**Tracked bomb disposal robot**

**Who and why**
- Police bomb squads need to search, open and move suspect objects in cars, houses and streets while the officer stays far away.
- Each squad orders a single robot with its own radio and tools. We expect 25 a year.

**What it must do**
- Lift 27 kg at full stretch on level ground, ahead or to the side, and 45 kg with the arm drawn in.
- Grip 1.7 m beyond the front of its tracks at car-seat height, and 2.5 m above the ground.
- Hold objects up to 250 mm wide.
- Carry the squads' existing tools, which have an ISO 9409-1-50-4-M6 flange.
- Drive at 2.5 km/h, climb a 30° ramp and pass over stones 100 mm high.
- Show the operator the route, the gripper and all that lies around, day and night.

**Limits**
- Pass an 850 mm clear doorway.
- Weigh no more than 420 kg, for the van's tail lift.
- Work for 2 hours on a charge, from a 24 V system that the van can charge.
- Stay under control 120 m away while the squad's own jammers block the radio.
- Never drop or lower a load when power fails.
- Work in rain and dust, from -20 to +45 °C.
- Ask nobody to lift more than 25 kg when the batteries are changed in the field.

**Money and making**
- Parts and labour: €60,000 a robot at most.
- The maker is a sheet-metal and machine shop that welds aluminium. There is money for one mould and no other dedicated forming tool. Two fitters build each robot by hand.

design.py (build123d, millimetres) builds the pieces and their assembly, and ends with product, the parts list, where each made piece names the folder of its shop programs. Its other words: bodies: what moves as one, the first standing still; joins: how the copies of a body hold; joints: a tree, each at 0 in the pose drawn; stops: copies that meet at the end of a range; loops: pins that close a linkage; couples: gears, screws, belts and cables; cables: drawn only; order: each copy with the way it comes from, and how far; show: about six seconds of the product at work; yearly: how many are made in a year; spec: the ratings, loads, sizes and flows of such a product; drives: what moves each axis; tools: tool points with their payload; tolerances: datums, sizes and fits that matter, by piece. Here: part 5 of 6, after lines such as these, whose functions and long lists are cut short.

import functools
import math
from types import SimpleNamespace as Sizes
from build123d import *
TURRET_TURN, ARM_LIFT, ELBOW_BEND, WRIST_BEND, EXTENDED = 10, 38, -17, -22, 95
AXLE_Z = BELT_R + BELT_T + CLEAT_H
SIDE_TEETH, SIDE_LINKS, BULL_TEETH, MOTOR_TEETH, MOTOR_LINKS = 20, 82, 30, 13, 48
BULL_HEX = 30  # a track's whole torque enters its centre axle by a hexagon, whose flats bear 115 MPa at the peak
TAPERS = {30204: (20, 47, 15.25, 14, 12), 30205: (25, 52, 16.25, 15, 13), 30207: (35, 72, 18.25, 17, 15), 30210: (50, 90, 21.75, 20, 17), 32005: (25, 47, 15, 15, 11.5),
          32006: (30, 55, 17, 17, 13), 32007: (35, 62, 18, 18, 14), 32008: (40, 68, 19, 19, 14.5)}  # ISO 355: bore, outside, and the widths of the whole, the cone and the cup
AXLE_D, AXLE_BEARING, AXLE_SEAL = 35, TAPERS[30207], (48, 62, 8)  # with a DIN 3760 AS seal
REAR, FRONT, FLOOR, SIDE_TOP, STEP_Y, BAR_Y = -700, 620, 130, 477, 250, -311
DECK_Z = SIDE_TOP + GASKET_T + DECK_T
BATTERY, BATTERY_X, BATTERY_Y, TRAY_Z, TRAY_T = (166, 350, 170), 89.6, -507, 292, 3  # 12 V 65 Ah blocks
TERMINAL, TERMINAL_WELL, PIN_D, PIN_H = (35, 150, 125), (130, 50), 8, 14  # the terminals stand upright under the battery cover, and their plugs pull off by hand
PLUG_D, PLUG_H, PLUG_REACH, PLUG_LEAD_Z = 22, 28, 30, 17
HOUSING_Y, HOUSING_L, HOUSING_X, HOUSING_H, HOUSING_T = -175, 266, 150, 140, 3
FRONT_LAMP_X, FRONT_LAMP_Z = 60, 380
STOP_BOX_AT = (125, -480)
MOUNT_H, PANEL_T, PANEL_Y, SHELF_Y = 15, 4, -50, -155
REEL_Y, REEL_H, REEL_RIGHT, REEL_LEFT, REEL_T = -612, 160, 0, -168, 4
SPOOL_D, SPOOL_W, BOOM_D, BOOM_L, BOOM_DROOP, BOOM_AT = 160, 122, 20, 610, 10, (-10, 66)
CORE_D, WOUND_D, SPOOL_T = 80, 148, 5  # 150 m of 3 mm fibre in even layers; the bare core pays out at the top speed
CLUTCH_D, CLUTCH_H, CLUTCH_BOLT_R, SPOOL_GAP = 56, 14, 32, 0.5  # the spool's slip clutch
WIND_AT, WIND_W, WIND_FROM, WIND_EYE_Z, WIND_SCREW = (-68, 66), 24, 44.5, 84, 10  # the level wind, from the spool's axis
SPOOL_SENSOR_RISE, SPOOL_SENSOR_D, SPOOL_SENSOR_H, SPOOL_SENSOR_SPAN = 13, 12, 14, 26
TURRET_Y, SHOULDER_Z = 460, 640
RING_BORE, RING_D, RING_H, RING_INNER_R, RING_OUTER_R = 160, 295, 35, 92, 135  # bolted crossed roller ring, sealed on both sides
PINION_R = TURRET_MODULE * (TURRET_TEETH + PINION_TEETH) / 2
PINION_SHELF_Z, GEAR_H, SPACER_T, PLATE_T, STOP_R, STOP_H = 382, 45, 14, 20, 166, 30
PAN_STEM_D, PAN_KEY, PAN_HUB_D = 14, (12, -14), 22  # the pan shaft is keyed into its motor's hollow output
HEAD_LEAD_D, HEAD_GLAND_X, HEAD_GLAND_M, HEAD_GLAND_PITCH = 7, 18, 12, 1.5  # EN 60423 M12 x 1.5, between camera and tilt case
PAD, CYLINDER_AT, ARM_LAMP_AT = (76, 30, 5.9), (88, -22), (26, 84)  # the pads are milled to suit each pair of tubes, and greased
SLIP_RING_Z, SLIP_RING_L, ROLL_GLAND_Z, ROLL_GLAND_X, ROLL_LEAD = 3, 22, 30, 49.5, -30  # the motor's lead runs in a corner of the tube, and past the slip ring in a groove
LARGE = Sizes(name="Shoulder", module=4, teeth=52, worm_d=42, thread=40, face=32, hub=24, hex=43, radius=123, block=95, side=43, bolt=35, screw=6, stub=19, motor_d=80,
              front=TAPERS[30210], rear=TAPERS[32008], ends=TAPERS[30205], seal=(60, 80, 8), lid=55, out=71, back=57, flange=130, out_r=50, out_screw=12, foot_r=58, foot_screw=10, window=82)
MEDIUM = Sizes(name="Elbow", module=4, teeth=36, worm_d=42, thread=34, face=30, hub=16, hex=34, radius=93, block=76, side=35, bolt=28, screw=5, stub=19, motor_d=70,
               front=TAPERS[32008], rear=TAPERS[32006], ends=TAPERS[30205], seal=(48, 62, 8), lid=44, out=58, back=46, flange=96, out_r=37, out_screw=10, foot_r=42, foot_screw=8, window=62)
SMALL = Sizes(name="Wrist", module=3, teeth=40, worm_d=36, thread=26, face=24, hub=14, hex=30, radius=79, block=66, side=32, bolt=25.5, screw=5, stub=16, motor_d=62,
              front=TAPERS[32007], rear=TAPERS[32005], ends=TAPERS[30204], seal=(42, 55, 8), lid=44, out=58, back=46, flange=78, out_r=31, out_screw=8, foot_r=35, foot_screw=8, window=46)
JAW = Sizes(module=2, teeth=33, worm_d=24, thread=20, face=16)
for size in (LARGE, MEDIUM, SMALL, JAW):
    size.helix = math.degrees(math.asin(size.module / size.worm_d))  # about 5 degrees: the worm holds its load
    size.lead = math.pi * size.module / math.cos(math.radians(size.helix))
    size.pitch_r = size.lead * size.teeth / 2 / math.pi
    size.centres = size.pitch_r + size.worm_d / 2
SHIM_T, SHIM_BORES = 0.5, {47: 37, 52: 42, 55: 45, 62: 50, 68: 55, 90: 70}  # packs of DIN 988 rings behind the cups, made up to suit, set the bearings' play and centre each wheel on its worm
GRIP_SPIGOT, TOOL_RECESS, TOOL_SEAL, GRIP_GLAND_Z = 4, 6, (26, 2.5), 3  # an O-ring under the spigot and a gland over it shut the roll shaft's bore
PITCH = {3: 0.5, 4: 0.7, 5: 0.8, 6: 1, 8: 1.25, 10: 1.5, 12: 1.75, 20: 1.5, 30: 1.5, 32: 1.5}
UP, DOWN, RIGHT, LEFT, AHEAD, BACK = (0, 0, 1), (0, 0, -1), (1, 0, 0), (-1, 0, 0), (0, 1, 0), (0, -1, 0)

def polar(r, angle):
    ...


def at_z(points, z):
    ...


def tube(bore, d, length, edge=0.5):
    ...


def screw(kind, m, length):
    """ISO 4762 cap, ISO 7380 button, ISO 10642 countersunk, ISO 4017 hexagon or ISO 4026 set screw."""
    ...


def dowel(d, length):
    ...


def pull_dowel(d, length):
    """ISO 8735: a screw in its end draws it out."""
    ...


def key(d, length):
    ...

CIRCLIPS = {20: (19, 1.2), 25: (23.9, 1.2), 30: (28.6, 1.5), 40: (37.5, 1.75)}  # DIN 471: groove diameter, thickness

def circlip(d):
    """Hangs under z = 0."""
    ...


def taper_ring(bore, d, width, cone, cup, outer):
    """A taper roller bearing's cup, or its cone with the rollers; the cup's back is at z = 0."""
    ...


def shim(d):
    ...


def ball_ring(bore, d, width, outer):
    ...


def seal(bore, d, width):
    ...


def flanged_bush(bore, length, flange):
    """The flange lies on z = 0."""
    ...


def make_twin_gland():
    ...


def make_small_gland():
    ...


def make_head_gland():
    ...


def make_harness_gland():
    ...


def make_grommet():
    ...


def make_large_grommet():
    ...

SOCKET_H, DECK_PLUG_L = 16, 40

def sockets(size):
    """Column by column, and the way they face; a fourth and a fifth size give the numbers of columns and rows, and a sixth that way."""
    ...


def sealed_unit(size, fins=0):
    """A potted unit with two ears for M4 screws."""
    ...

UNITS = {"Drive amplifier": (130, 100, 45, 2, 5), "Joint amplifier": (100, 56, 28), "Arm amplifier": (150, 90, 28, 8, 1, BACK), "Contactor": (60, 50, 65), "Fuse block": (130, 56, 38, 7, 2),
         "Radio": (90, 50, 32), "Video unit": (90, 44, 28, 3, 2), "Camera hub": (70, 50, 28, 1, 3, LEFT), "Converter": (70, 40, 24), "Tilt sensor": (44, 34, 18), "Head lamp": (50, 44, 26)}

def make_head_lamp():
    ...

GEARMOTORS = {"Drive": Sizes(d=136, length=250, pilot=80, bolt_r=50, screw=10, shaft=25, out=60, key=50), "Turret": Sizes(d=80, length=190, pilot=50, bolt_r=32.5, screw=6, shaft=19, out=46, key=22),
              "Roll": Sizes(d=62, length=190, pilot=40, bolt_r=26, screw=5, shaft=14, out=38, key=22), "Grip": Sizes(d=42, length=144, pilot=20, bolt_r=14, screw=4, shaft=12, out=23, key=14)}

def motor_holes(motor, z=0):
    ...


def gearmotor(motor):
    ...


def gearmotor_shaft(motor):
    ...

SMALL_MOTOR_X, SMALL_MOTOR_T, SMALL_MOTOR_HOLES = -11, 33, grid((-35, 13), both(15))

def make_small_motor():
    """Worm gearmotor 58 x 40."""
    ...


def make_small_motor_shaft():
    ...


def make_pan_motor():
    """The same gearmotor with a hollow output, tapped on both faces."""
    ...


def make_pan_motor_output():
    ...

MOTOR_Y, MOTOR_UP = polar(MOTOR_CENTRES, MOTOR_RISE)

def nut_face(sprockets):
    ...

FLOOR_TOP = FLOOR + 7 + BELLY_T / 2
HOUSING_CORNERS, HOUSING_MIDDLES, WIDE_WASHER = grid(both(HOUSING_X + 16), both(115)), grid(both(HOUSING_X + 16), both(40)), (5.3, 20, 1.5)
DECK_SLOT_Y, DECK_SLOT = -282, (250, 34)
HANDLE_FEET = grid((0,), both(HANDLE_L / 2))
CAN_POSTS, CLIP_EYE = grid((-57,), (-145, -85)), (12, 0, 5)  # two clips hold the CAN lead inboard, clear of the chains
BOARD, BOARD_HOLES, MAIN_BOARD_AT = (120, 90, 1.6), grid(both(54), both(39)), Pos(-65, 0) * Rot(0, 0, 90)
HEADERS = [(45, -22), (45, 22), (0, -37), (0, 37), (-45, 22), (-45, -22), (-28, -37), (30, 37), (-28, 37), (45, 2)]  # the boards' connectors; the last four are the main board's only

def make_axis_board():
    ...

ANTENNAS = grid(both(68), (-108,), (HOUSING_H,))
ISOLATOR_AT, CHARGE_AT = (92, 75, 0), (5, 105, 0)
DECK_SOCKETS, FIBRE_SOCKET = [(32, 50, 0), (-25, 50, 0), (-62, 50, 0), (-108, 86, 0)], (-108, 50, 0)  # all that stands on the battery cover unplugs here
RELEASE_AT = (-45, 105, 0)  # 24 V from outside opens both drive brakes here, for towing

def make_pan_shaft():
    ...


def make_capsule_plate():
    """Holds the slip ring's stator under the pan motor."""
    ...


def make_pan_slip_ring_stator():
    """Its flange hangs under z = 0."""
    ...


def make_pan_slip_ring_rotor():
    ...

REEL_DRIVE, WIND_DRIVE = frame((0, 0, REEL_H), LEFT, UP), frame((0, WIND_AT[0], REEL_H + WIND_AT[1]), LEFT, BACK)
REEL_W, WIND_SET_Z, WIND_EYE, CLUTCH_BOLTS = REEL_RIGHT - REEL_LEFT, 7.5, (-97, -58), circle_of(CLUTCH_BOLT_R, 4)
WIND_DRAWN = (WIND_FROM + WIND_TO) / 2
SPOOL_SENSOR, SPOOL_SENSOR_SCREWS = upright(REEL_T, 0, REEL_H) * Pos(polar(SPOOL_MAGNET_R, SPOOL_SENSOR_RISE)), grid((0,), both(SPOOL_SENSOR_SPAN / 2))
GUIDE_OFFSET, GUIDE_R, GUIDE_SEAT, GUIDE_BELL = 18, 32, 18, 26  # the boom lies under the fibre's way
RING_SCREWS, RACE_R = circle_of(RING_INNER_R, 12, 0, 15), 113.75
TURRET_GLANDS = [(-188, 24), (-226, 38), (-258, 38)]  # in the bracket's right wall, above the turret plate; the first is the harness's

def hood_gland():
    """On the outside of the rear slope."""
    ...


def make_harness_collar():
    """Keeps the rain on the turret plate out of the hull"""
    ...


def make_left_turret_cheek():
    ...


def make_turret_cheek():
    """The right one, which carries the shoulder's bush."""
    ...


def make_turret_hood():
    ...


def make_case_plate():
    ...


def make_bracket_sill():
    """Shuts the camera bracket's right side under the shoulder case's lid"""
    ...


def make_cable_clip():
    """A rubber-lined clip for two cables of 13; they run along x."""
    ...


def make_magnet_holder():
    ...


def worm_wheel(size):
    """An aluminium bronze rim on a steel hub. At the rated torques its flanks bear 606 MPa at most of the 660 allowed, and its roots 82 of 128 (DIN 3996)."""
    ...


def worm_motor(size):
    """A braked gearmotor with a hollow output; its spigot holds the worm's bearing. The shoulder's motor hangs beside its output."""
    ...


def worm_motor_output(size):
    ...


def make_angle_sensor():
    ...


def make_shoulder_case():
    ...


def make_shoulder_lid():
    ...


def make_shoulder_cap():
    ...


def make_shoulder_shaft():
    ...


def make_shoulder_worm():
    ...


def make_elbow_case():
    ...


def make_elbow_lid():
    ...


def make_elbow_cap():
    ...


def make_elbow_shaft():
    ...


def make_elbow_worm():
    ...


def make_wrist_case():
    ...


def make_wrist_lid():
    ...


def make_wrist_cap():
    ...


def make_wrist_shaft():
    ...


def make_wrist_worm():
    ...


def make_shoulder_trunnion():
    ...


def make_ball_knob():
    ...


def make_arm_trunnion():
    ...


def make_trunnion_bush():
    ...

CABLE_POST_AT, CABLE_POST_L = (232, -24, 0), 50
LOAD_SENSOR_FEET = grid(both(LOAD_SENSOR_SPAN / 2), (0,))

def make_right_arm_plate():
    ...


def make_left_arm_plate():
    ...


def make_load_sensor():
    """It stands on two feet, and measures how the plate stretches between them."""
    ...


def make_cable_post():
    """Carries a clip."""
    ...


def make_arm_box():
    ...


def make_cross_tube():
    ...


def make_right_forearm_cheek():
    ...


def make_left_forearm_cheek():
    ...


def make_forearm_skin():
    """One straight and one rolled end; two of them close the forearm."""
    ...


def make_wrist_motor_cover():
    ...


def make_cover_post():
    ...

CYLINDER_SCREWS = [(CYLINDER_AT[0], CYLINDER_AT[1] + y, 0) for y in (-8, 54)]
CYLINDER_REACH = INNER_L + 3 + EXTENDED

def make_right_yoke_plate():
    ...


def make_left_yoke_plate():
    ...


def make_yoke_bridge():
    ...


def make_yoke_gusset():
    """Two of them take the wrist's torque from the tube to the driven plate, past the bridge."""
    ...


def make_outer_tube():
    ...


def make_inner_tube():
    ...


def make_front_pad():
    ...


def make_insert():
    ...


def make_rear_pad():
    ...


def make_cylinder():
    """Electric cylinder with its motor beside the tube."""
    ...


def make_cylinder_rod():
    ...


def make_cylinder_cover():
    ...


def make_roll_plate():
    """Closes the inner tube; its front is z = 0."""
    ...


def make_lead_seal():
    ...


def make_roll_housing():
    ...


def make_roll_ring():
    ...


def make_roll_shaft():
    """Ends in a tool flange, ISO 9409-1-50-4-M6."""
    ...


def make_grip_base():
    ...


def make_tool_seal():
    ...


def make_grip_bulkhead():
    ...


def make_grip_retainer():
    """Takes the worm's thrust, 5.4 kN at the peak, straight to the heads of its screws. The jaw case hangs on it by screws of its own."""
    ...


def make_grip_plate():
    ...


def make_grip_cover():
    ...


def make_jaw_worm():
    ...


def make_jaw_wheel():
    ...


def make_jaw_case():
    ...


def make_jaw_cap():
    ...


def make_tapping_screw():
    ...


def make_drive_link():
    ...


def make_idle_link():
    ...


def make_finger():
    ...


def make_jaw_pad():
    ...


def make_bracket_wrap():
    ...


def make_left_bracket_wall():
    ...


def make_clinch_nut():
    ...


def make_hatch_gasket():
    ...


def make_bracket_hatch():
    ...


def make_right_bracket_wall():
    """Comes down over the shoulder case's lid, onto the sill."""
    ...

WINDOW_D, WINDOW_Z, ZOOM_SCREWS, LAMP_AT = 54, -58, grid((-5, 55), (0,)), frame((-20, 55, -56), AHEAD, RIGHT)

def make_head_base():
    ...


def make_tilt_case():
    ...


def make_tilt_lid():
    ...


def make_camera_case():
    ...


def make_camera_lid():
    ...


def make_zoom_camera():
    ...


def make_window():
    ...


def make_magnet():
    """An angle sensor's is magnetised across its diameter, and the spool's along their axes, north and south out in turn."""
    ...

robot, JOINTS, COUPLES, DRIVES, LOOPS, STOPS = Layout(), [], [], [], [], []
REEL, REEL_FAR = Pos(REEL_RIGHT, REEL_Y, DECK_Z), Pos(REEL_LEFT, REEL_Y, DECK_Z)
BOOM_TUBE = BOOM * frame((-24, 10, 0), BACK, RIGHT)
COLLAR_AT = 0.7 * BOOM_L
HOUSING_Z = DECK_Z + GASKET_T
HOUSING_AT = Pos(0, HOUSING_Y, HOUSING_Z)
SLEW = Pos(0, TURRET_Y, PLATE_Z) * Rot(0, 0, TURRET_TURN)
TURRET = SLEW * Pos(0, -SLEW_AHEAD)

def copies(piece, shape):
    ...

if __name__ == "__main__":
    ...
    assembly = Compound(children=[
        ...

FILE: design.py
        *copies("Turret cheek", make_turret_cheek()),  # Turret cheek
        *copies("Left turret cheek", make_left_turret_cheek()),  # Left turret cheek
        *copies("Case plate", make_case_plate()),  # Case plate
        *copies("Bracket sill", make_bracket_sill()),  # Bracket sill
        *copies("Harness collar", make_harness_collar()),  # Harness collar
        *copies("Trunnion bush", make_trunnion_bush()),  # Trunnion bush
        *copies("Turret hood", make_turret_hood()),  # Turret hood
        *copies("Harness gland", make_harness_gland()),  # Harness gland
        *copies("Cable clip", make_cable_clip()),  # Cable clip
        *copies("Arm box", make_arm_box()),  # Arm box
        *copies("Right arm plate", make_right_arm_plate()),  # Right arm plate
        *copies("Left arm plate", make_left_arm_plate()),  # Left arm plate
        *copies("Grommet", make_grommet()),  # Grommet
        *copies("Load sensor", make_load_sensor()),  # Load sensor
        *copies("Cross tube", make_cross_tube()),  # Cross tube
        *copies("Pull dowel 10x20", pull_dowel(10, 20)),  # Pull dowel 10x20
        *copies("Shoulder case", make_shoulder_case()),  # Shoulder case
        *copies("Shim 47", shim(47)),  # Shim 47
        *copies("Shim 52", shim(52)),  # Shim 52
        *copies("Shim 55", shim(55)),  # Shim 55
        *copies("Shim 62", shim(62)),  # Shim 62
        *copies("Shim 68", shim(68)),  # Shim 68
        *copies("Shim 90", shim(90)),  # Shim 90
        *copies("Shoulder lid", make_shoulder_lid()),  # Shoulder lid
        *copies("Seal 60", seal(*LARGE.seal)),  # Seal 60
        *copies("Shoulder shaft", make_shoulder_shaft()),  # Shoulder shaft
        *copies("Shoulder front bearing cup", taper_ring(*LARGE.front, True)),  # Shoulder front bearing cup
        *copies("Shoulder front bearing cone", taper_ring(*LARGE.front, False)),  # Shoulder front bearing cone
        *copies("Shoulder wheel", worm_wheel(LARGE)),  # Shoulder wheel
        *copies("Shoulder rear bearing cup", taper_ring(*LARGE.rear, True)),  # Shoulder rear bearing cup
        *copies("Shoulder rear bearing cone", taper_ring(*LARGE.rear, False)),  # Shoulder rear bearing cone
        *copies("Circlip 40", circlip(40)),  # Circlip 40
        *copies("Magnet holder", make_magnet_holder()),  # Magnet holder
        *copies("Magnet", make_magnet()),  # Magnet
        *copies("Shoulder worm", make_shoulder_worm()),  # Shoulder worm
        *copies("Shoulder worm bearing cup", taper_ring(*LARGE.ends, True)),  # Shoulder worm bearing cup
        *copies("Shoulder worm bearing cone", taper_ring(*LARGE.ends, False)),  # Shoulder worm bearing cone
        *copies("Shoulder cap", make_shoulder_cap()),  # Shoulder cap
        *copies("Key 6x6x25", key(LARGE.stub, 25)),  # Key 6x6x25
        *copies("Shoulder motor", worm_motor(LARGE)),  # Shoulder motor
        *copies("Shoulder motor output", worm_motor_output(LARGE)),  # Shoulder motor output
        *copies("Pull dowel 16x20", pull_dowel(16, 20)),  # Pull dowel 16x20
        *copies("Pull dowel 12x24", pull_dowel(12, 24)),  # Pull dowel 12x24
        *copies("Angle sensor", make_angle_sensor()),  # Angle sensor
        *copies("Shoulder trunnion", make_shoulder_trunnion()),  # Shoulder trunnion
        *copies("Ball knob", make_ball_knob()),  # Ball knob
        *copies("Cable post", make_cable_post()),  # Cable post
        *copies("Right forearm cheek", make_right_forearm_cheek()),  # Right forearm cheek
        *copies("Forearm skin", make_forearm_skin()),  # Forearm skin
        *copies("Left forearm cheek", make_left_forearm_cheek()),  # Left forearm cheek
        *copies("Large grommet", make_large_grommet()),  # Large grommet
        *copies("Elbow case", make_elbow_case()),  # Elbow case
        *copies("Elbow lid", make_elbow_lid()),  # Elbow lid
        *copies("Elbow shaft", make_elbow_shaft()),  # Elbow shaft
        *copies("Elbow front bearing cup", taper_ring(*MEDIUM.front, True)),  # Elbow front bearing cup
        *copies("Elbow front bearing cone", taper_ring(*MEDIUM.front, False)),  # Elbow front bearing cone
        *copies("Elbow wheel", worm_wheel(MEDIUM)),  # Elbow wheel
        *copies("Elbow rear bearing cup", taper_ring(*MEDIUM.rear, True)),  # Elbow rear bearing cup
        *copies("Elbow rear bearing cone", taper_ring(*MEDIUM.rear, False)),  # Elbow rear bearing cone
        *copies("Circlip 30", circlip(30)),  # Circlip 30
        *copies("Elbow worm", make_elbow_worm()),  # Elbow worm
        *copies("Elbow worm bearing cup", taper_ring(*MEDIUM.ends, True)),  # Elbow worm bearing cup
        *copies("Elbow worm bearing cone", taper_ring(*MEDIUM.ends, False)),  # Elbow worm bearing cone
        *copies("Elbow cap", make_elbow_cap()),  # Elbow cap
        *copies("Elbow motor", worm_motor(MEDIUM)),  # Elbow motor
        *copies("Elbow motor output", worm_motor_output(MEDIUM)),  # Elbow motor output
        *copies("Wrist case", make_wrist_case()),  # Wrist case
        *copies("Wrist lid", make_wrist_lid()),  # Wrist lid
        *copies("Seal 42", seal(*SMALL.seal)),  # Seal 42
        *copies("Wrist shaft", make_wrist_shaft()),  # Wrist shaft
        *copies("Wrist front bearing cup", taper_ring(*SMALL.front, True)),  # Wrist front bearing cup
        *copies("Wrist front bearing cone", taper_ring(*SMALL.front, False)),  # Wrist front bearing cone
        *copies("Wrist wheel", worm_wheel(SMALL)),  # Wrist wheel
        *copies("Wrist rear bearing cup", taper_ring(*SMALL.rear, True)),  # Wrist rear bearing cup
        *copies("Wrist rear bearing cone", taper_ring(*SMALL.rear, False)),  # Wrist rear bearing cone
        *copies("Circlip 25", circlip(25)),  # Circlip 25
        *copies("Wrist worm", make_wrist_worm()),  # Wrist worm
        *copies("Wrist worm bearing cup", taper_ring(*SMALL.ends, True)),  # Wrist worm bearing cup
        *copies("Wrist worm bearing cone", taper_ring(*SMALL.ends, False)),  # Wrist worm bearing cone
        *copies("Wrist cap", make_wrist_cap()),  # Wrist cap
        *copies("Key 5x5x25", key(SMALL.stub, 25)),  # Key 5x5x25
        *copies("Wrist motor", worm_motor(SMALL)),  # Wrist motor
        *copies("Wrist motor output", worm_motor_output(SMALL)),  # Wrist motor output
        *copies("Pull dowel 8x16", pull_dowel(8, 16)),  # Pull dowel 8x16
        *copies("Cover post", make_cover_post()),  # Cover post
        *copies("Wrist motor cover", make_wrist_motor_cover()),  # Wrist motor cover
        *copies("Arm trunnion", make_arm_trunnion()),  # Arm trunnion
        *copies("Yoke bridge", make_yoke_bridge()),  # Yoke bridge
        *copies("Outer tube", make_outer_tube()),  # Outer tube
        *copies("Yoke gusset", make_yoke_gusset()),  # Yoke gusset
        *copies("Right yoke plate", make_right_yoke_plate()),  # Right yoke plate
        *copies("Left yoke plate", make_left_yoke_plate()),  # Left yoke plate
        *copies("Roll plate", make_roll_plate()),  # Roll plate
        *copies("Inner tube", make_inner_tube()),  # Inner tube
        *copies("Lead seal", make_lead_seal()),  # Lead seal
        *copies("Roll motor", gearmotor(GEARMOTORS["Roll"])),  # Roll motor
        *copies("Roll motor shaft", gearmotor_shaft(GEARMOTORS["Roll"])),  # Roll motor shaft
        *copies("Roll shaft", make_roll_shaft()),  # Roll shaft
        *copies("Roll ring", make_roll_ring()),  # Roll ring
        *copies("Roll bearing outer", ball_ring(40, 80, 30.2, True)),  # Roll bearing outer
        *copies("Roll bearing inner", ball_ring(40, 80, 30.2, False)),  # Roll bearing inner
        *copies("Slip ring stator", tube(44.1, 71.9, SLIP_RING_L)),  # Slip ring stator
        *copies("Slip ring rotor", tube(30, 44, SLIP_RING_L)),  # Slip ring rotor
        *copies("Roll housing", make_roll_housing()),  # Roll housing
        *copies("Twin gland", make_twin_gland()),  # Twin gland
        *copies("Rear pad", make_rear_pad()),  # Rear pad
        *copies("Front pad", make_front_pad()),  # Front pad
        *copies("Insert", make_insert()),  # Insert
        *copies("Cylinder", make_cylinder()),  # Cylinder
        *copies("Cylinder rod", make_cylinder_rod()),  # Cylinder rod
        *copies("Cylinder cover", make_cylinder_cover()),  # Cylinder cover
        *copies("Dowel 6x10", dowel(6, 10)),  # Dowel 6x10
        *copies("Grip base", make_grip_base()),  # Grip base
        *copies("Tool seal", make_tool_seal()),  # Tool seal
        *copies("Small gland", make_small_gland()),  # Small gland
        *copies("Grip bulkhead", make_grip_bulkhead()),  # Grip bulkhead
        *copies("Grip motor", gearmotor(GEARMOTORS["Grip"])),  # Grip motor
        *copies("Grip motor shaft", gearmotor_shaft(GEARMOTORS["Grip"])),  # Grip motor shaft
        *copies("Jaw worm", make_jaw_worm()),  # Jaw worm
        *copies("Grip retainer", make_grip_retainer()),  # Grip retainer
        *copies("Jaw case", make_jaw_case()),  # Jaw case
        *copies("Grip plate", make_grip_plate()),  # Grip plate
        *copies("Bush", flanged_bush(10, 7, 18)),  # Bush
        *copies("Dowel 6x12", dowel(6, 12)),  # Dowel 6x12
        *copies("Grip cover", make_grip_cover()),  # Grip cover
        *copies("Finger", make_finger()),  # Finger
        *copies("Jaw pad", make_jaw_pad()),  # Jaw pad
        *copies("Drive link", make_drive_link()),  # Drive link
        *copies("Dowel 10x50", dowel(10, 50)),  # Dowel 10x50
        *copies("Jaw wheel", make_jaw_wheel()),  # Jaw wheel
        *copies("Dowel 6x45", dowel(6, 45)),  # Dowel 6x45
        *copies("Idle link", make_idle_link()),  # Idle link
        *copies("Jaw cap", make_jaw_cap()),  # Jaw cap
        *copies("Tapping screw", make_tapping_screw()),  # Tapping screw
        *copies("Dowel 10x60", dowel(10, 60)),  # Dowel 10x60
        *copies("Arm amplifier", sealed_unit(UNITS["Arm amplifier"], 6)),  # Arm amplifier
        *copies("Camera hub", sealed_unit(UNITS["Camera hub"])),  # Camera hub
        *copies("Axis board", make_axis_board()),  # Axis board
        *copies("Bracket wrap", make_bracket_wrap()),  # Bracket wrap
        *copies("Left bracket wall", make_left_bracket_wall()),  # Left bracket wall
        *copies("Clinch nut", make_clinch_nut()),  # Clinch nut
        *copies("Hatch gasket", make_hatch_gasket()),  # Hatch gasket
        *copies("Bracket hatch", make_bracket_hatch()),  # Bracket hatch
        *copies("Right bracket wall", make_right_bracket_wall()),  # Right bracket wall
        *copies("Pan motor", make_pan_motor()),  # Pan motor
        *copies("Pan motor output", make_pan_motor_output()),  # Pan motor output
        *copies("Pan shaft", make_pan_shaft()),  # Pan shaft
        *copies("Key 5x5x12", key(PAN_STEM_D, PAN_KEY[0])),  # Key 5x5x12
        *copies("Capsule plate", make_capsule_plate()),  # Capsule plate
        *copies("Pan slip ring stator", make_pan_slip_ring_stator()),  # Pan slip ring stator

        *copies("Pan slip ring rotor", make_pan_slip_ring_rotor()),  # Pan slip ring rotor
        *copies("Head gland", make_head_gland()),  # Head gland
        *copies("Head motor", make_small_motor()),  # Head motor
        *copies("Head motor shaft", make_small_motor_shaft()),  # Head motor shaft
        *copies("Head base", make_head_base()),  # Head base
        *copies("Tilt case", make_tilt_case()),  # Tilt case
        *copies("Tilt lid", make_tilt_lid()),  # Tilt lid
        *copies("Camera case", make_camera_case()),  # Camera case
        *copies("Window", make_window()),  # Window
        *copies("Head lamp", make_head_lamp()),  # Head lamp
        *copies("Camera lid", make_camera_lid()),  # Camera lid
        *copies("Zoom camera", make_zoom_camera()),  # Zoom camera
        *copies("Button screw M3x6", screw("Button", 3, 6)),  # Button screw M3x6
        *copies("Button screw M3x8", screw("Button", 3, 8)),  # Button screw M3x8
        *copies("Button screw M4x6", screw("Button", 4, 6)),  # Button screw M4x6
        *copies("Button screw M4x8", screw("Button", 4, 8)),  # Button screw M4x8
        *copies("Button screw M4x10", screw("Button", 4, 10)),  # Button screw M4x10
        *copies("Button screw M5x10", screw("Button", 5, 10)),  # Button screw M5x10
        *copies("Button screw M5x12", screw("Button", 5, 12)),  # Button screw M5x12
        *copies("Button screw M5x16", screw("Button", 5, 16)),  # Button screw M5x16
        *copies("Button screw M5x20", screw("Button", 5, 20)),  # Button screw M5x20
        *copies("Button screw M6x12", screw("Button", 6, 12)),  # Button screw M6x12
        *copies("Button screw M6x16", screw("Button", 6, 16)),  # Button screw M6x16
        *copies("Button screw M6x20", screw("Button", 6, 20)),  # Button screw M6x20
        *copies("Button screw M8x25", screw("Button", 8, 25)),  # Button screw M8x25
        *copies("Button screw M10x25", screw("Button", 10, 25)),  # Button screw M10x25
        *copies("Cap screw M3x6", screw("Cap", 3, 6)),  # Cap screw M3x6
        *copies("Cap screw M4x8", screw("Cap", 4, 8)),  # Cap screw M4x8
        *copies("Cap screw M4x10", screw("Cap", 4, 10)),  # Cap screw M4x10
        *copies("Cap screw M4x12", screw("Cap", 4, 12)),  # Cap screw M4x12
        *copies("Cap screw M4x16", screw("Cap", 4, 16)),  # Cap screw M4x16
        *copies("Cap screw M5x10", screw("Cap", 5, 10)),  # Cap screw M5x10
        *copies("Cap screw M5x12", screw("Cap", 5, 12)),  # Cap screw M5x12
        *copies("Cap screw M5x20", screw("Cap", 5, 20)),  # Cap screw M5x20
        *copies("Cap screw M5x25", screw("Cap", 5, 25)),  # Cap screw M5x25
        *copies("Cap screw M6x20", screw("Cap", 6, 20)),  # Cap screw M6x20
        *copies("Cap screw M6x25", screw("Cap", 6, 25)),  # Cap screw M6x25
        *copies("Cap screw M6x70", screw("Cap", 6, 70)),  # Cap screw M6x70
        *copies("Cap screw M6x100", screw("Cap", 6, 100)),  # Cap screw M6x100
        *copies("Cap screw M8x20", screw("Cap", 8, 20)),  # Cap screw M8x20
        *copies("Cap screw M8x25", screw("Cap", 8, 25)),  # Cap screw M8x25
        *copies("Cap screw M10x20", screw("Cap", 10, 20)),  # Cap screw M10x20
        *copies("Cap screw M10x25", screw("Cap", 10, 25)),  # Cap screw M10x25
        *copies("Cap screw M10x30", screw("Cap", 10, 30)),  # Cap screw M10x30
        *copies("Cap screw M10x40", screw("Cap", 10, 40)),  # Cap screw M10x40
        *copies("Cap screw M10x45", screw("Cap", 10, 45)),  # Cap screw M10x45
        *copies("Cap screw M10x60", screw("Cap", 10, 60)),  # Cap screw M10x60
        *copies("Cap screw M12x25", screw("Cap", 12, 25)),  # Cap screw M12x25
        *copies("Countersunk screw M4x10", screw("Countersunk", 4, 10)),  # Countersunk screw M4x10
        *copies("Countersunk screw M4x12", screw("Countersunk", 4, 12)),  # Countersunk screw M4x12
        *copies("Countersunk screw M5x12", screw("Countersunk", 5, 12)),  # Countersunk screw M5x12
        *copies("Countersunk screw M5x16", screw("Countersunk", 5, 16)),  # Countersunk screw M5x16
        *copies("Countersunk screw M5x20", screw("Countersunk", 5, 20)),  # Countersunk screw M5x20
        *copies("Countersunk screw M6x20", screw("Countersunk", 6, 20)),  # Countersunk screw M6x20
        *copies("Countersunk screw M10x25", screw("Countersunk", 10, 25)),  # Countersunk screw M10x25
        *copies("Hexagon screw M5x12", screw("Hexagon", 5, 12)),  # Hexagon screw M5x12
        *copies("Hexagon screw M12x16", screw("Hexagon", 12, 16)),  # Hexagon screw M12x16
        *copies("Hexagon screw M12x35", screw("Hexagon", 12, 35)),  # Hexagon screw M12x35
        *copies("Set screw M4x6", screw("Set", 4, 6)),  # Set screw M4x6
        *copies("Set screw M5x8", screw("Set", 5, 8)),  # Set screw M5x8
        *copies("Set screw M5x16", screw("Set", 5, 16)),  # Set screw M5x16
        *copies("Set screw M6x10", screw("Set", 6, 10)),  # Set screw M6x10
        *copies("Set screw M6x12", screw("Set", 6, 12)),  # Set screw M6x12
    ])


# ======== The product
OLIVE, PALE_OLIVE, HARD_OLIVE, BLACK = "#5f604c paint", "#7b7c66 paint", "#5f604c anodised aluminium", "black plastic"
PLATE, SHEET, SHAFT_STEEL = "aluminium 6061-T6", "aluminium 5052-H32", "alloy steel 42CrMo4"
# The 42CrMo4 is bought quenched and tempered, and the foam is closed-cell EPDM
# Every screw, nut and plain dowel goes in with thread locker or retaining compound, which also seals the holes that go through a wall; pull dowels are greased. Gear lids and caps, the lids of the camera head,
#   the chains' slot covers, the camera bracket, the head's base, the pan pivot's housing, and the roll motor, housing and ring sit on liquid gasket, which also stops the side hole of the pan pivot's housing.
#   Worm cases, the jaw case, chains and taper bearings are greased, and both boards are lacquered. None of this is drawn
MADE = {
    (SHEET, OLIVE): "Right hull side, Left hull side, Belly, Cross bar, Seam bar, Turret deck, Battery cover, Main deck, Deck housing, Housing front, Housing rear, Right reel cheek, Left reel cheek, Turret hood, Arm box, Forearm skin, "
                    "Cylinder cover, Grip cover, Bracket wrap, Left bracket wall, Right bracket wall, Bracket hatch, Bracket sill, Tilt lid, Camera lid, Slot cover",
    (SHEET, PALE_OLIVE): "Wrist motor cover",
    (SHEET, "aluminium"): "Power panel, Electronics tray, Capsule plate",
    (PLATE, OLIVE): "Axle housing, Pivot housing, Reel bridge, Boom clamp, Boom collar, Turret spacer, Turret plate, Turret cheek, Left turret cheek, Case plate, Shoulder case, Shoulder lid, Elbow case, Elbow lid, Wrist case, Wrist lid, "
                    "Right arm plate, Left arm plate, Cross tube, Right forearm cheek, Left forearm cheek, Right yoke plate, Left yoke plate, Yoke bridge, Yoke gusset, Harness collar, Outer tube, Roll plate, "
                    "Roll housing, Roll ring, Grip base, Grip bulkhead, Grip plate, Grip retainer, Finger, Head base, Tilt case, Camera case",
    (PLATE, HARD_OLIVE): "Inner tube, Shoulder trunnion, Arm trunnion, Reel bar",
    ("aluminium 7075-T6", HARD_OLIVE): "Drive link, Idle link",
    (PLATE, "aluminium"): "Motor plate, Motor post, Battery post, Pinion shelf, Cover post, Block stud",
    ("mild steel S235", "zinc steel"): "Battery tray, Battery clamp, Axle sleeve, Slotted sleeve, Stop sleeve, Cone ring",
    (SHAFT_STEEL, OLIVE): "Boom, Shoulder cap, Elbow cap, Wrist cap",
    ("steel C45", OLIVE): "Hub",
    ("mild steel S235", OLIVE): "Counterweight",
    ("stainless steel 304", "stainless steel"): "Pivot shaft, Pan shaft, Wind screw",
    (SHAFT_STEEL, "blackened steel"): "Centre axle, End axle, Turret gear, Turret pinion, Shoulder shaft, Elbow shaft, Wrist shaft, Shoulder worm, Elbow worm, Wrist worm, Jaw worm, Roll shaft",
    ("brass C360", "brass"): "Magnet holder",
    ("acetal (POM)", "white plastic"): "Front pad, Rear pad, Boom guide",
    ("acetal (POM)", BLACK): "Trunnion bush, Wind carriage",
    ("HDPE", "white plastic"): "Chain block",
    ("PA12", "#e0452f plastic"): "Spool",
    ("PA12", BLACK): "Jaw case, Jaw cap",
    ("rubber NR", "#3b3b40 rubber"): "Track, Jaw pad",
    ("foam", "black rubber"): "Deck gasket, Housing gasket, Hatch gasket, Battery pad, Battery strip",
    ("FR4", "green"): "Main board, Axis board",
}
PIECES = {name: {"folder": name.lower().replace(" ", "_"), "material": material, "finish": finish} for (material, finish), names in MADE.items() for name in names.split(", ")}


def thread(points, d, depth, way=DOWN, male=False, pitch=None):
    return [{"male": male, "d": d, "pitch": pitch or PITCH[d], "from": list(p), "to": list(Vector(p) + Vector(way) * depth)} for p in points]


def buy(names, sold_as, grams, finish="steel", material="steel", threads=()):
    """A unit of two pieces lists the fixed one first; threads belong to it."""
    for k, (name, mass) in enumerate(zip(names.split(", "), grams if isinstance(grams, tuple) else (grams,))):
        PIECES[name] = {"bought": sold_as, "grams": mass, "finish": "steel" if k else finish, "material": "steel" if k else material, **({"threads": list(threads)} if threads and not k else {})}


STANDARDS = {"Cap": "ISO4762", "Button": "ISO7380", "Countersunk": "ISO10642", "Hexagon": "ISO4017", "Set": "ISO4026", "Dowel": "ISO2338"}
for piece_name in robot.places:
    word, size_name = piece_name.split()[0], piece_name.split()[-1]
    if word in STANDARDS:
        PIECES[piece_name] = {"bought": f"{STANDARDS[word]} {size_name}", "finish": "steel" if word == "Dowel" else "blackened steel"}
    elif word == "Pull":
        dowel_d, dowel_l = map(int, size_name.split("x"))
        buy(piece_name, f"dowel pin with internal thread ISO 8735, {dowel_d} m6 x {dowel_l}", round(dowel_d ** 2 * dowel_l * 0.0055))
    elif word == "Key":
        buy(piece_name, f"parallel key DIN6885 A {size_name}", round(math.prod(map(int, size_name.split("x"))) * 0.0075))
    elif word == "Circlip":
        buy(piece_name, f"shaft circlip DIN 471 {size_name} x {CIRCLIPS[int(size_name)][1]}", int(size_name) // 7, "blackened steel", "spring steel")
PIECES.update({"Magnet": {"bought": "MAGNET 6x3"}, "Spool magnet": {"bought": "MAGNET 6x3"}, "Insert": {"bought": "INSERT M4x4"}, "Clinch nut": {"bought": "CLINCH M5"},
               "Washer M12": {"bought": "ISO7089 M12"}, "Tool seal": {"bought": "ORING {}x{}".format(*TOOL_SEAL)}})
STEM, LARGE_STEM = (thread([(0, 0, 0)], d, 12, male=True) for d in (20, 32))
TAPER_GRAMS = {30204: 120, 30205: 150, 30207: 320, 30210: 540, 32005: 110, 32006: 170, 32007: 220, 32008: 270}
for bearing_name, sizes in [("Axle", AXLE_BEARING)] + [(f"{size.name} {end}", sizes) for size in (LARGE, MEDIUM, SMALL) for end, sizes in (("front", size.front), ("rear", size.rear), ("worm", size.ends))]:
    number = next(n for n in TAPERS if TAPERS[n] == sizes)
    buy(f"{bearing_name} bearing cup, {bearing_name} bearing cone", "single-row tapered bearing ISO 355 {}, bore {}, outside {}, width {}".format(number, *sizes),
        (round(TAPER_GRAMS[number] / 3), round(2 * TAPER_GRAMS[number] / 3)), "ground steel", "bearing steel 100Cr6")
for size, mass in ((LARGE, 4800), (MEDIUM, 2500), (SMALL, 1470)):
    buy(f"{size.name} wheel", f"throated worm wheel, module {size.module}, {size.teeth} teeth, right hand, face {size.face}, CuAl10Ni rim on a steel hub, hexagon bore {size.hex}", mass, "bronze", "aluminium bronze")
buy("Jaw wheel", f"throated worm wheel, module {JAW.module}, {JAW.teeth} teeth, right hand, face {JAW.face}, CuAl10Ni, bore 10", 715, "bronze", "aluminium bronze")
buy("Pivot bearing outer, Pivot bearing inner", "double row angular contact ball bearing 3004-2RS, 20 x 42 x 16", (55, 35), "ground steel", "bearing steel 100Cr6")
buy("Roll bearing outer, Roll bearing inner", "double row angular contact ball bearing 3208-2RS, 40 x 80 x 30.2", (350, 240), "ground steel", "bearing steel 100Cr6")
buy("Ring inner, Ring outer", "bolted crossed roller bearing 160 x 295 x 35, sealed on both sides, static 173 kN", (4854, 6546), "ground steel", "bearing steel", thread(RING_SCREWS, 10, RING_H, UP))
for shim_d, shim_bore in SHIM_BORES.items():
    buy(f"Shim {shim_d}", f"shim ring {shim_bore} x {shim_d} x {SHIM_T}, steel, DIN 988", round((shim_d ** 2 - shim_bore ** 2) * SHIM_T * 0.0062, 1))
for seal_size in (SMALL.seal, AXLE_SEAL, LARGE.seal):
    buy(f"Seal {seal_size[0]}", "rotary shaft seal {} x {} x {}, type AS, nbr".format(*seal_size), seal_size[1] // 3, "black rubber", "rubber NBR")
buy("Bush", "flanged plain bush 10 x 12 x 7, flange 18, bronze", 3, "bronze", "bronze")
buy("Wind bush", "flanged plain bush 8 x 10 x 5.5, flange 15, bronze", 2, "bronze", "bronze")
buy("Eyelet", "ceramic guide eyelet, bore 6, shank 10.4", 2, "white", "ceramic")
buy("Clutch ring, Clutch hub", "friction slip clutch 74 x 14.5, flange type, sealed, set to 1 N m", (70, 140), "aluminium", "aluminium", thread(at_z(CLUTCH_BOLTS, 6), 4, CLUTCH_H - 6, UP))
buy("Tapping screw", "pan head tapping screw ISO 7049 ST2.9 x 9.5", 0.6, threads=[{"male": True, "d": 2.9, "pitch": -1.1, "from": [0, 0, 0], "to": [0, 0, -9.5]}])
buy("Track cord", "calendered steel cord ply 150 x 2, 250 N a mm of width, spliced endless", 1900, "black rubber", "steel")
buy("Axle nut", "locknut DIN 981 KM6, M30 x 1.5", 43, threads=thread([(0, 0, 0)], 30, 7, UP))
buy("Panel nut", "hex lock nut M20x1.5, 24 across flats, 3 high", 5, "nickel", "brass", thread([(0, 0, 0)], 20, 3, UP))
buy("Large panel nut", "hex lock nut M32x1.5, 36 across flats, 3 high", 8, "nickel", "brass", thread([(0, 0, 0)], 32, 3, UP))
buy("Side sprocket", "sprocket 10B-1, 20 teeth, bore 35, keyway 10", 650, material="steel C45")
buy("Bull sprocket", f"sprocket 10B-1, {BULL_TEETH} teeth, hexagon bore {BULL_HEX}", 1440, material="steel C45")
buy("Motor sprocket", "sprocket 10B-1, 13 teeth, bore 25, keyway 8, 42 long", 490, material="steel C45", threads=thread([(0, 23.5, 16)], 6, 11, BACK))
buy("Side chain", f"roller chain 10B-1, simplex, {SIDE_LINKS} pitches", 1230, "grey steel")
buy("Motor chain", f"roller chain 10B-1, simplex, {MOTOR_LINKS} pitches", 720, "grey steel")
buy("Rim, Tyre", "pneumatic wheel 16 x 5.50-8, 406 x 140, four bolts on 100", (1900, 3100), OLIVE)
PIECES["Tyre"].update(finish="#333336 rubber", material="rubber")
for motor_name, sold_as, masses in (("Drive", "three-phase brushless planetary gear motor 136 mm, 24 V 1400 W, 36 to 1, 89 rpm, 135 N m, with spring brake and commutation encoder", (14700, 300)),
                                    ("Turret", "brushed planetary gear motor 80 mm, 24 V 100 W, 410 to 1, 7.3 rpm, 65 N m, with spring brake and absolute encoder", (3350, 160)),
                                    ("Roll", "brushed planetary gear motor 62 mm, 24 V 60 W, 375 to 1, 8 rpm, 40 N m, sealed, with spring brake and absolute encoder", (1700, 100)),
                                    ("Grip", "brushed planetary gear motor 42 mm, 24 V 60 W, 30 rpm, 14 N m, keyed shaft, sealed, with spring brake and two-channel encoder", (950, 40))):
    motor_size = GEARMOTORS[motor_name]
    buy(f"{motor_name} motor, {motor_name} motor shaft", sold_as, masses, "black paint", threads=thread(motor_holes(motor_size), motor_size.screw, 2.5 * motor_size.screw))
buy("Shoulder motor, Shoulder motor output", "brushed offset planetary gear motor 80 mm, hollow shaft, 24 V 500 W, 64 to 1, 50 rpm, 76 N m, with spring brake and encoder", (5170, 130), "black paint")
buy("Elbow motor, Elbow motor output", "brushed planetary gear motor 70 mm, hollow shaft, 24 V 350 W, 84 to 1, 36 rpm, 72 N m, with spring brake and encoder", (2970, 130), "black paint")
buy("Wrist motor, Wrist motor output", "brushed planetary gear motor 62 mm, hollow shaft, 24 V 250 W, 66 to 1, 45 rpm, 42 N m, with spring brake and encoder", (2300, 150), "black paint")
buy("Head motor, Head motor shaft", "worm gear motor 24 V 10 rpm, 3.5 N m, 58 x 40, shaft 8 mm, with absolute encoder on its output", (400, 19), "zinc alloy", "zinc alloy", thread(SMALL_MOTOR_HOLES, 4, 8))
buy("Pan motor, Pan motor output", "worm gear motor 24 V 10 rpm, 3.5 N m, 58 x 40, hollow shaft 14 mm with keyway, with absolute ring encoder on its output", (380, 60), "zinc alloy", "zinc alloy",
    thread(SMALL_MOTOR_HOLES, 4, 8) + thread(at_z(SMALL_MOTOR_HOLES, -SMALL_MOTOR_T), 4, 8, UP))
buy("Reel motor, Reel motor shaft", "worm gear motor 24 V 55 W, 230 rpm, 1.2 N m, 58 x 40, shaft 8 mm, sealed, with encoder", (430, 19), OLIVE, "zinc alloy", thread(SMALL_MOTOR_HOLES, 4, 8))
buy("Wind motor, Wind motor shaft", "worm gear motor 24 V 25 W, 470 rpm, 0.3 N m, 58 x 40, shaft 8 mm, sealed, with encoder", (400, 19), OLIVE, "zinc alloy", thread(SMALL_MOTOR_HOLES, 4, 8))
buy("Cylinder, Cylinder rod", "electric linear actuator 24 V 60 W, 1500 N, 20 mm/s, stroke 150, self-locking, with end switches and position potentiometer", (1300, 250), "black paint", "aluminium", thread([(0, y - CYLINDER_AT[1], 0) for _, y, _ in CYLINDER_SCREWS], 6, 16, UP))
PIECES["Cylinder rod"]["threads"] = thread([(0, 0, CYLINDER_REACH)], 8, 18)
buy("Slip ring stator, Slip ring rotor", "through-bore slip ring 30 x 72 x 22, 8 ways, 5 A", (120, 60), BLACK, "aluminium")
buy("Pan slip ring stator, Pan slip ring rotor", "capsule slip ring 12.5 x 19.5, flange 26, 12 ways, 2 A, gold contacts for video, with wires 500 long", (12, 8), "aluminium", "aluminium")
buy("Angle sensor", "absolute magnetic angle sensor, on-axis, 14 bit, CAN, IP67", 35, BLACK, "plastic")
buy("Spool sensor", "two-channel Hall speed and direction sensor, 5 V, barrel 12, two-hole flange, IP67", 35, "stainless steel", "stainless steel")
buy("Load sensor", "bolt-on strain transducer 80 x 26 x 17, 500 microstrain, compensated for aluminium, CAN, IP67", 140, "stainless steel", "stainless steel", thread(LOAD_SENSOR_FEET, 6, 11, UP))
buy("Battery", "sealed lead-acid battery 12 V 65 Ah, sunk top terminals with 8 mm contact pins, two handles", 20500, "dark grey plastic", "ABS")
buy("Battery plug", "right-angle push-on power connector for an 8 mm pin, 200 A, 35 mm2, insulated, keyed, with release button", 55, BLACK, "PA6")
for unit_name, sold_as, mass in (("Drive amplifier", "three-phase brushless motor amplifier 24 V, 80 A, 160 A peak, CAN, with brake output", 940), ("Joint amplifier", "motor amplifier 24 V, 10 A, 20 A peak, CAN, with brake output", 220),
                                 ("Arm amplifier", "three-axis motor amplifier 24 V, 30 A an axis, 45 A peak, CAN, with brake outputs and a fused 15 A outlet", 620),
                                 ("Contactor", "sealed contactor 250 A, coil 24 V 0.3 A", 430), ("Fuse block", "fuse block 32 V 200 A, with electronic breakers that reset over CAN, and a return bar", 420),
                                 ("Radio", "video and data radio 12 V 8 W, 2 antennas", 200), ("Video unit", "video switch with two-way fibre converter for video, audio and CAN, 12 V 5 W", 150), ("Converter", "DC converter 24 V to 12 V, 60 W", 140),
                                 ("Camera hub", "camera hub 12 V, two ports with video, zoom line and fused lamp output", 120), ("Tilt sensor", "two-axis inclinometer, 30 degrees, CAN, 5 V", 50),
                                 ("Head lamp", "LED work lamp 12 V 6 W, IP67", 110)):
    buy(unit_name, sold_as, mass, OLIVE if unit_name == "Head lamp" else "black paint", "aluminium")
for unit_name, sold_as, mass, unit_finish in (("Cable gland", "long-thread gland M20, brass, clamps 7 to 13 mm, IP68", 28, BLACK), ("Antenna", "stub antenna 2.4 GHz, M20 bulkhead base", 45, BLACK),
                                              ("Fixed camera", "bullet camera 12 V 2 W, IP67, M20 stem", 130, OLIVE), ("Lamp", "LED spot lamp 12 V 5 W, IP67, M20 stem", 90, "black paint"),
                                              ("Intercom", "loudspeaker with microphone, 2 W, IP67, M20 stem", 110, "black paint"), ("Charge socket", "two-pole socket 32 V 20 A with cap, IP67, M20 stem", 40, BLACK),
                                              ("Rotary joint", "fibre-optic rotary joint, M20 body", 60, "steel"), ("Release socket", "two-pole socket 32 V 5 A with cap, keyed, IP67, M20 stem", 40, BLACK),
                                              ("Isolator", "battery isolator switch with 175 A breaker, 32 V, ignition protected, M20 stem", 190, BLACK)):
    buy(unit_name, sold_as, mass, unit_finish, "brass" if unit_name == "Cable gland" else "aluminium", STEM)
for kind_name, sold_as in (("Deck", "circular bayonet connector pair, 6 ways, 5 A, keyed, IP67, M20 stem"), ("Fibre", "fibre-optic bayonet connector pair, keyed, IP67, M20 stem")):
    buy(f"{kind_name} socket, {kind_name} plug", sold_as, (22, 20), BLACK, "aluminium", STEM)
    PIECES[f"{kind_name} plug"].update(finish=BLACK, material="aluminium")
buy("Twin gland", "long-thread gland M20, brass, insert for two cables of 4 mm, IP68", 30, BLACK, "brass", STEM)
buy("Small gland", "miniature gland M8 x 1.25, brass, clamps 3 to 5 mm, IP68", 7, "nickel", "brass", thread([(0, 0, 0)], 8, 6, male=True))
buy("Head gland", "brass cable gland M12 x 1.5, cable 3 to 7 mm, IP68", 15, BLACK, "brass", thread([(0, 0, 0)], HEAD_GLAND_M, 6, male=True, pitch=HEAD_GLAND_PITCH))
buy("Lead seal", "rubber sleeve 6 x 9.8 x 10", 0.5, "black rubber", "rubber")
buy("Harness gland", "long-thread gland M32, brass, insert for four cables to 8 mm, IP68", 70, BLACK, "brass", LARGE_STEM)
buy("Vent", "hooded vent plug M32, 5.7 cm2 free, with insect screen", 25, OLIVE, "PA6", LARGE_STEM)
buy("Stop box, Stop button", "emergency stop station, 40 mm head, twist release, 2 NC", (120, 30), BLACK, "PC")
PIECES["Stop button"].update(finish="#a3271f plastic", material="PC")
buy("Rubber mount", "rubber mount 20 x 15, M5 male and female", 14, "black rubber", "rubber", thread([(0, 0, 0)], 5, 6, male=True) + thread([(0, 0, MOUNT_H)], 5, 8))
buy("Buffer", "rubber sleeve 18.4 x 25 x 28", 7, "black rubber", "rubber")
buy("Standoff", "hexagon standoff M3 x 15, male and female", 3, "brass", "brass", thread([(0, 0, 0)], 3, 6, male=True) + thread([(0, 0, 15)], 3, 8))
buy("Grommet", "push-in rubber grommet, hole 10.5, for cables to 7", 1, "black rubber", "rubber")
buy("Grommet strip", "EPDM grommet edge strip, angle section 9 x 4.5 x 1.5, 540 long", 11, "black rubber", "rubber")
buy("Large grommet", "push-in rubber grommet, hole 40, bore 32", 6, "black rubber", "rubber")
buy("Gasket spacer", "steel spacer 8 x 5.3 x 2", 0.45)
buy("Fibre", "armoured fibre-optic cable 3 mm, 150 m, as wound", 1200, "#e0452f plastic", "TPU")
buy("Cable post", "hexagon standoff M6 x 50, male and female", 32, "blackened steel", "steel", thread([(0, 0, 0)], 6, 10, male=True) + thread([(0, 0, CABLE_POST_L)], 6, 14))
buy("Cover handle", "bow handle 10 mm, 120 between its M5 holes, 41 high", 100, "stainless steel", "stainless steel", thread(HANDLE_FEET, 5, 12, UP))
buy("Wide washer", "mudguard washer {} x {} x {}, A2".format(*WIDE_WASHER), 3.5, "stainless steel", "stainless steel")
PIECES["Hexagon screw M5x12"]["finish"] = "stainless steel"
buy("Ball knob", "ball knob DIN 319, 32 mm, with stud M8 x 12", 30, BLACK, "plastic", thread([(0, 0, 0)], 8, 12, male=True))
buy("Deck ring", "folding ring pull 64 x 44, two holes for M5", 60, "stainless steel", "stainless steel")
buy("Cable clip", "P-clip for two 13 mm cables, band 15 wide, rubber-lined steel, M6", 14, "black rubber")
buy("Lead clip", "P-clip 5 mm, band 12 wide, rubber-lined steel, M6", 5, "black rubber")
buy("Zoom camera", "zoom block camera 12 V 4 W, 26 x", 260, BLACK, "aluminium", thread(ZOOM_SCREWS, 4, 8, UP))
buy("Window", "toughened glass disc 53.8 x 3", 17, "clear", "glass")
for made_name, sprocket_count in (("Centre axle", 3), ("End axle", 2)):
    PIECES[made_name]["threads"] = thread([(0, 0, nut_face(sprocket_count))], 30, 10, male=True)
PIECES["Wind screw"]["threads"] = thread([(0, 0, REEL_W - 2)], WIND_SCREW, REEL_W - WIND_FROM + WIND_W / 2 - 5.5, male=True)
PIECES["Wind carriage"]["threads"] = thread([(*WIND_AT, WIND_W / 2)], WIND_SCREW, WIND_W)

CABLES = []
SLOT_LANE = DECK_SLOT_Y + 4  # where the charge, release and video leads pass the main deck
DARK, RED, PALE = "black rubber", "#b3261e plastic", "#d2d0c4 plastic"


def cable(d, finish, *legs):
    """A leg is a body and the corners of the way on it, rounded to 3.5 d; between legs the cable hangs free."""
    through = []
    for body, *corners in legs:
        points = [Vector(p) for p in corners]
        ways = [(b - a).normalized() for a, b in zip(points, points[1:])]
        stations = [(points[0], ways[0])]
        for corner, before, after in zip(points[1:], ways, ways[1:]):
            angle = before.get_angle(after)
            axis, parts = Axis((0, 0, 0), before.cross(after)), math.ceil(angle / 31)
            spoke = before.cross(axis.direction) * 3.5 * d
            centre = corner - before * 3.5 * d * math.tan(math.radians(angle / 2)) - spoke
            stations += [(centre + spoke.rotate(axis, angle * k / parts), before.rotate(axis, angle * k / parts)) for k in range(parts + 1)]
        through += [[body, [round(v, 2) for v in p], [round(v, 4) for v in way]] for p, way in stations + [(points[-1], ways[-1])]]
    CABLES.append({"d": d, "finish": finish, "through": through})


def within(place, *points):
    return [(place * Pos(p)).position for p in points]


def plug(name, k, rise):
    """From a unit's socket straight out; name is a copy."""
    piece, number = name.split("-")
    mouths, way = sockets(UNITS[piece])
    return within(robot.places[piece][int(number) - 1], Vector(mouths[k]) - way * 4, Vector(mouths[k]) + way * rise)


def header(board, k, rise):
    """From a board's connector straight up."""
    x, y = HEADERS[k]
    return within(robot.places[board][0], (x, y, BOARD[2]), (x, y, BOARD[2] + rise))


def arch(d, body, start, end, *between, finish=DARK):
    cable(d, finish, (body, *start, *between, *end[::-1]))


def beside(corners, offset):
    """The corners of a way that runs parallel to another."""
    points, offset = [Vector(p) for p in corners], Vector(offset)
    ways = [(b - a).normalized() for a, b in zip(points, points[1:])]
    out = [points[0] + offset]
    for corner, before, after in zip(points[1:], ways, ways[1:]):
        mitre = offset - before * (offset.dot(before + after) / before.dot(before + after))
        out.append(corner + mitre)
        offset = mitre - after * mitre.dot(after)
    return out + [points[-1] + offset]


def wire_supply():
    terminal = lambda x: [(x, y, TRAY_Z + TRAY_T + TERMINAL[2] + PLUG_LEAD_Z) for y in (BATTERY_Y + TERMINAL[1] + PLUG_REACH, DECK_SLOT_Y)]
    inner, outer, switch_z = BATTERY_X - TERMINAL[0], BATTERY_X + TERMINAL[0], HOUSING_Z + ISOLATOR_AT[1]
    arch(11, "hull", terminal(-inner), terminal(inner))
    cable(11, RED, ("hull", *terminal(outer), (ISOLATOR_AT[0], DECK_SLOT_Y, 490), (ISOLATOR_AT[0], DECK_SLOT_Y, switch_z - 8)))
    arch(11, "hull", [(ISOLATOR_AT[0] - 8, DECK_SLOT_Y, switch_z), (44, DECK_SLOT_Y, switch_z), (44, DECK_SLOT_Y + 4, 470)], plug("Fuse block-1", 12, 180), finish=RED)
    arch(11, "hull", terminal(-outer), plug("Fuse block-1", 0, 80), (-62, -270, 385))
    for k, end in ((5, 1), (9, 3)):
        arch(11, "hull", plug("Fuse block-1", k, 63), plug("Contactor-1", end, 36), finish=RED)
    for hand, near, far, end, finish in ((1, 1, 11, 0, RED), (-1, 13, 3, 5, DARK)):
        arch(9, "hull", plug("Fuse block-1", near, 38), plug("Drive amplifier-1", end, 31), finish=finish)
        arch(9, "hull", plug("Fuse block-1", far, 38), plug("Drive amplifier-2", end, 31), (hand * 36, 48, 235), finish=finish)
    arch(7, "hull", plug("Fuse block-1", 7, 55), plug("Joint amplifier-1", 0, 65))
    arch(5, "hull", plug("Fuse block-1", 10, 85), plug("Converter-1", 0, 42), (22, -272, 330), (22, -272, 570))
    for d, (x, z, _), end in ((8, CHARGE_AT, plug("Fuse block-1", 6, 130)), (4, RELEASE_AT, [*plug("Drive amplifier-1", 1, 70), (-45, -225, 290)])):
        arch(d, "hull", [(x, y, HOUSING_Z + z) for y in (HOUSING_Y - HOUSING_L / 2 + 12, -267)], end, (x, SLOT_LANE, DECK_Z), (x, -270, 450))


def wire_hull():
    height, r = AXLE_Z + MOTOR_UP, GEARMOTORS["Drive"].d / 2
    for hand, amplifier in ((1, "Drive amplifier-1"), (-1, "Drive amplifier-2")):
        flank = lambda x, angle, reach: (hand * x, hand * (polar(reach, angle)[0] - MOTOR_Y), height + polar(reach, angle)[1])
        for k, angle in ((9, 0), (8, -25), (7, -50)):  # the phases U, V and W
            start = plug(amplifier, k, 0)[0]
            cable(9, DARK, ("hull", start, flank(hand * start.X, angle, (hand * start.Y + MOTOR_Y) / polar(1, angle)[0]), flank(hand * start.X, angle, r - 2)))
        arch(6, "hull", plug(amplifier, 4, 120), [flank(130, 30, r), flank(130, 30, r + 40)], flank(0, 30, r + 50))
    arch(5, "hull", plug("Drive amplifier-1", 3, 18), plug("Drive amplifier-2", 3, 18))
    arch(5, "hull", plug("Drive amplifier-2", 2, 18), plug("Joint amplifier-1", 2, 35), (22, 70, 222))
    arch(7, "hull", plug("Joint amplifier-1", 3, 68), [(0, TURRET_Y - PINION_R - 38, 251), (0, TURRET_Y - PINION_R - 80, 251)])
    floor = FLOOR_TOP + MOUNT_H / 2  # the leads from the front run under the power panel
    for x, lane, riser, end in ((FRONT_LAMP_X, 40, 63, plug("Video unit-1", 5, 48)), (0, 20, 56, within(robot.places["Radio"][0], (-10, 0, UNITS["Radio"][2]), (-10, 0, 110))), (-FRONT_LAMP_X, -40, -74, plug("Converter-1", 3, 78))):
        arch(4, "hull", [(x, y, FRONT_LAMP_Z) for y in (FRONT - 16, FRONT - 45)], end, (lane, FRONT - 45, 215), (lane, FRONT - 110, floor), (lane, -312, floor), (lane, -312, 240), (riser, -292, 330), (riser, -292, 480), (riser, -268, 530), (riser, -268, end[1].Z))

def wire_deck():
    for start, end in ((plug("Converter-1", 1, 30), header("Main board", 0, 37)), (plug("Converter-1", 2, 30), plug("Video unit-1", 4, 26)), (plug("Video unit-1", 3, 30), plug("Radio-1", 2, 26)),
                       (header("Main board", 1, 50), plug("Radio-1", 0, 38))):
        arch(5, "hull", start, end)
    arch(4, "hull", header("Main board", 7, 25), plug("Tilt sensor-1", 0, 28))
    arch(4, "hull", header("Main board", 9, 24), plug("Video unit-1", 1, 18))
    for k, (x, y, z) in zip((1, 3), ANTENNAS):
        arch(3, "hull", plug("Radio-1", k, 54), within(HOUSING_AT, (x, y, z - 12), (x, y, z - 35)))
    arch(5, "hull", header("Main board", 2, 20), plug("Fuse block-1", 2, 110), (-6, -190, 541), (-6, -245, 545), (-34, -273, 510), (-34, -273, 450))
    first, second = [within(place, CLIP_EYE)[0] for place in robot.places["Lead clip"]]
    arch(5, "hull", plug("Fuse block-1", 2, 17), plug("Drive amplifier-1", 2, 18), (first.X, -237, first.Z), second + Vector(0, 10, 0), (-42, -96, 222))
    arch(4, "hull", header("Main board", 3, 62), [(-30, -165, 200), (-72, -165, 200)], (-86, -284, 583), (-86, -288, 440), (-72, -296, 200))
    rear = HOUSING_Y - HOUSING_L / 2
    for d, (x, z, _), start in zip((7, 7, 7, 4, 7), (*DECK_SOCKETS, FIBRE_SOCKET), (*[header("Main board", k, rise) for k, rise in ((4, 57), (5, 32), (6, 46), (8, 40))], plug("Video unit-1", 0, 84))):
        arch(d, "hull", start, [(x, rear + y, HOUSING_Z + z) for y in (12, 50)])
    stop, reel, wind, count, fibre = ([(x, rear - y, HOUSING_Z + z) for y in (DECK_PLUG_L, DECK_PLUG_L + 22)] for x, z, _ in (*DECK_SOCKETS, FIBRE_SOCKET))
    arch(7, "hull", stop, [(STOP_BOX_AT[0], STOP_BOX_AT[1] + y, DECK_Z + 22) for y in (32, 75)])
    arch(7, "hull", reel, within(REEL, (20.5, 0, REEL_H - 100), (20.5, 0, 20), (20.5, 170, 20)))
    arch(7, "hull", wind, within(REEL * WIND_DRIVE, (-100, 0, -20.5), (-195, 0, -20.5)))
    arch(4, "hull", count, within(REEL * SPOOL_SENSOR, (0, 0, SPOOL_SENSOR_H), (0, 0, 34), (70, -50, 24)))
    arch(7, "hull", fibre, within(REEL_FAR, (-REEL_T - 32, 0, REEL_H), (-64, 0, REEL_H)), (REEL_LEFT - 64, -500, DECK_Z + 75))
    cable(3, RED, ("spool", *within(robot.places["Spool"][0], (0, 0, SPOOL_W), (0, 0, 85), (24, 0, 85), (24, 0, SPOOL_W - 14), (CORE_D / 2, 0, SPOOL_W - 14))))
    way_out = within(BOOM_TUBE, (0, 21, COLLAR_AT - 10), (0, 21, COLLAR_AT + 30), (0, GUIDE_OFFSET, BOOM_L - 30), (0, GUIDE_OFFSET, BOOM_L + 14), (-10, -10, BOOM_L + 50))
    tail = way_out[-1]
    cable(3, RED, ("level wind", *within(REEL * Pos(-WIND_DRAWN, 0, REEL_H), (0, 12, WOUND_D / 2 + 0.5), (0, WIND_EYE[1] + 10, WIND_EYE_Z), (0, WIND_EYE[0] - 4, WIND_EYE_Z))),
          ("hull", *way_out, (tail.X - 90, tail.Y - 30, 2), (tail.X - 200, tail.Y - 30, 2)))


def wire_harness():
    """Four cables go up through the slewing ring side by side, and twist there."""
    (y, z), apart, level = TURRET_GLANDS[0], 4.1, 277
    standing = [(0, TURRET_Y, level + 45), (0, TURRET_Y, level), (-70, TURRET_Y - 70, level), (-70, 275, level), (-25, 205, level)]
    turning = [*within(SLEW, (0, 0, -PLATE_T), (0, 0, 64)), *within(TURRET * hood_gland(), (0, 0, -46), (0, 0, 88)), *within(TURRET, (-100, y, z), (-290, y, z))]
    for d, (sx, sy), start, end in ((8, (-1, 1), [*plug("Fuse block-1", 4, 76), (-18, 120, 273)], plug("Arm amplifier-1", 3, 30)), (8, (-1, -1), [*plug("Fuse block-1", 8, 76), (18, 120, 273)], plug("Arm amplifier-1", 2, 35)),
                                    (8, (1, -1), [*plug("Video unit-1", 2, 40), (-18, SLOT_LANE, 572), (-18, SLOT_LANE, DECK_Z), (-18, -270, 450), (-18, -270, 295), (40, 116, 288)], [*plug("Camera hub-1", 0, 84), *within(TURRET, (-320, -84, 120), (-320, -160, 55))]),
                                    (4, (1, 1), plug("Joint amplifier-1", 1, 75), plug("Arm amplifier-1", 4, 30))):
        *way, last = beside(turning, Vector(sx * apart, sy * apart).rotate(Axis.Z, TURRET_TURN))
        corner = last + Plane(TURRET).x_dir * (end[-1] - last).dot(Plane(TURRET).x_dir)
        cable(d, DARK, ("hull", *start, *beside(standing, (sx * apart, sy * apart, 0))[::-1]), ("turret", *way, corner, *end[::-1]))
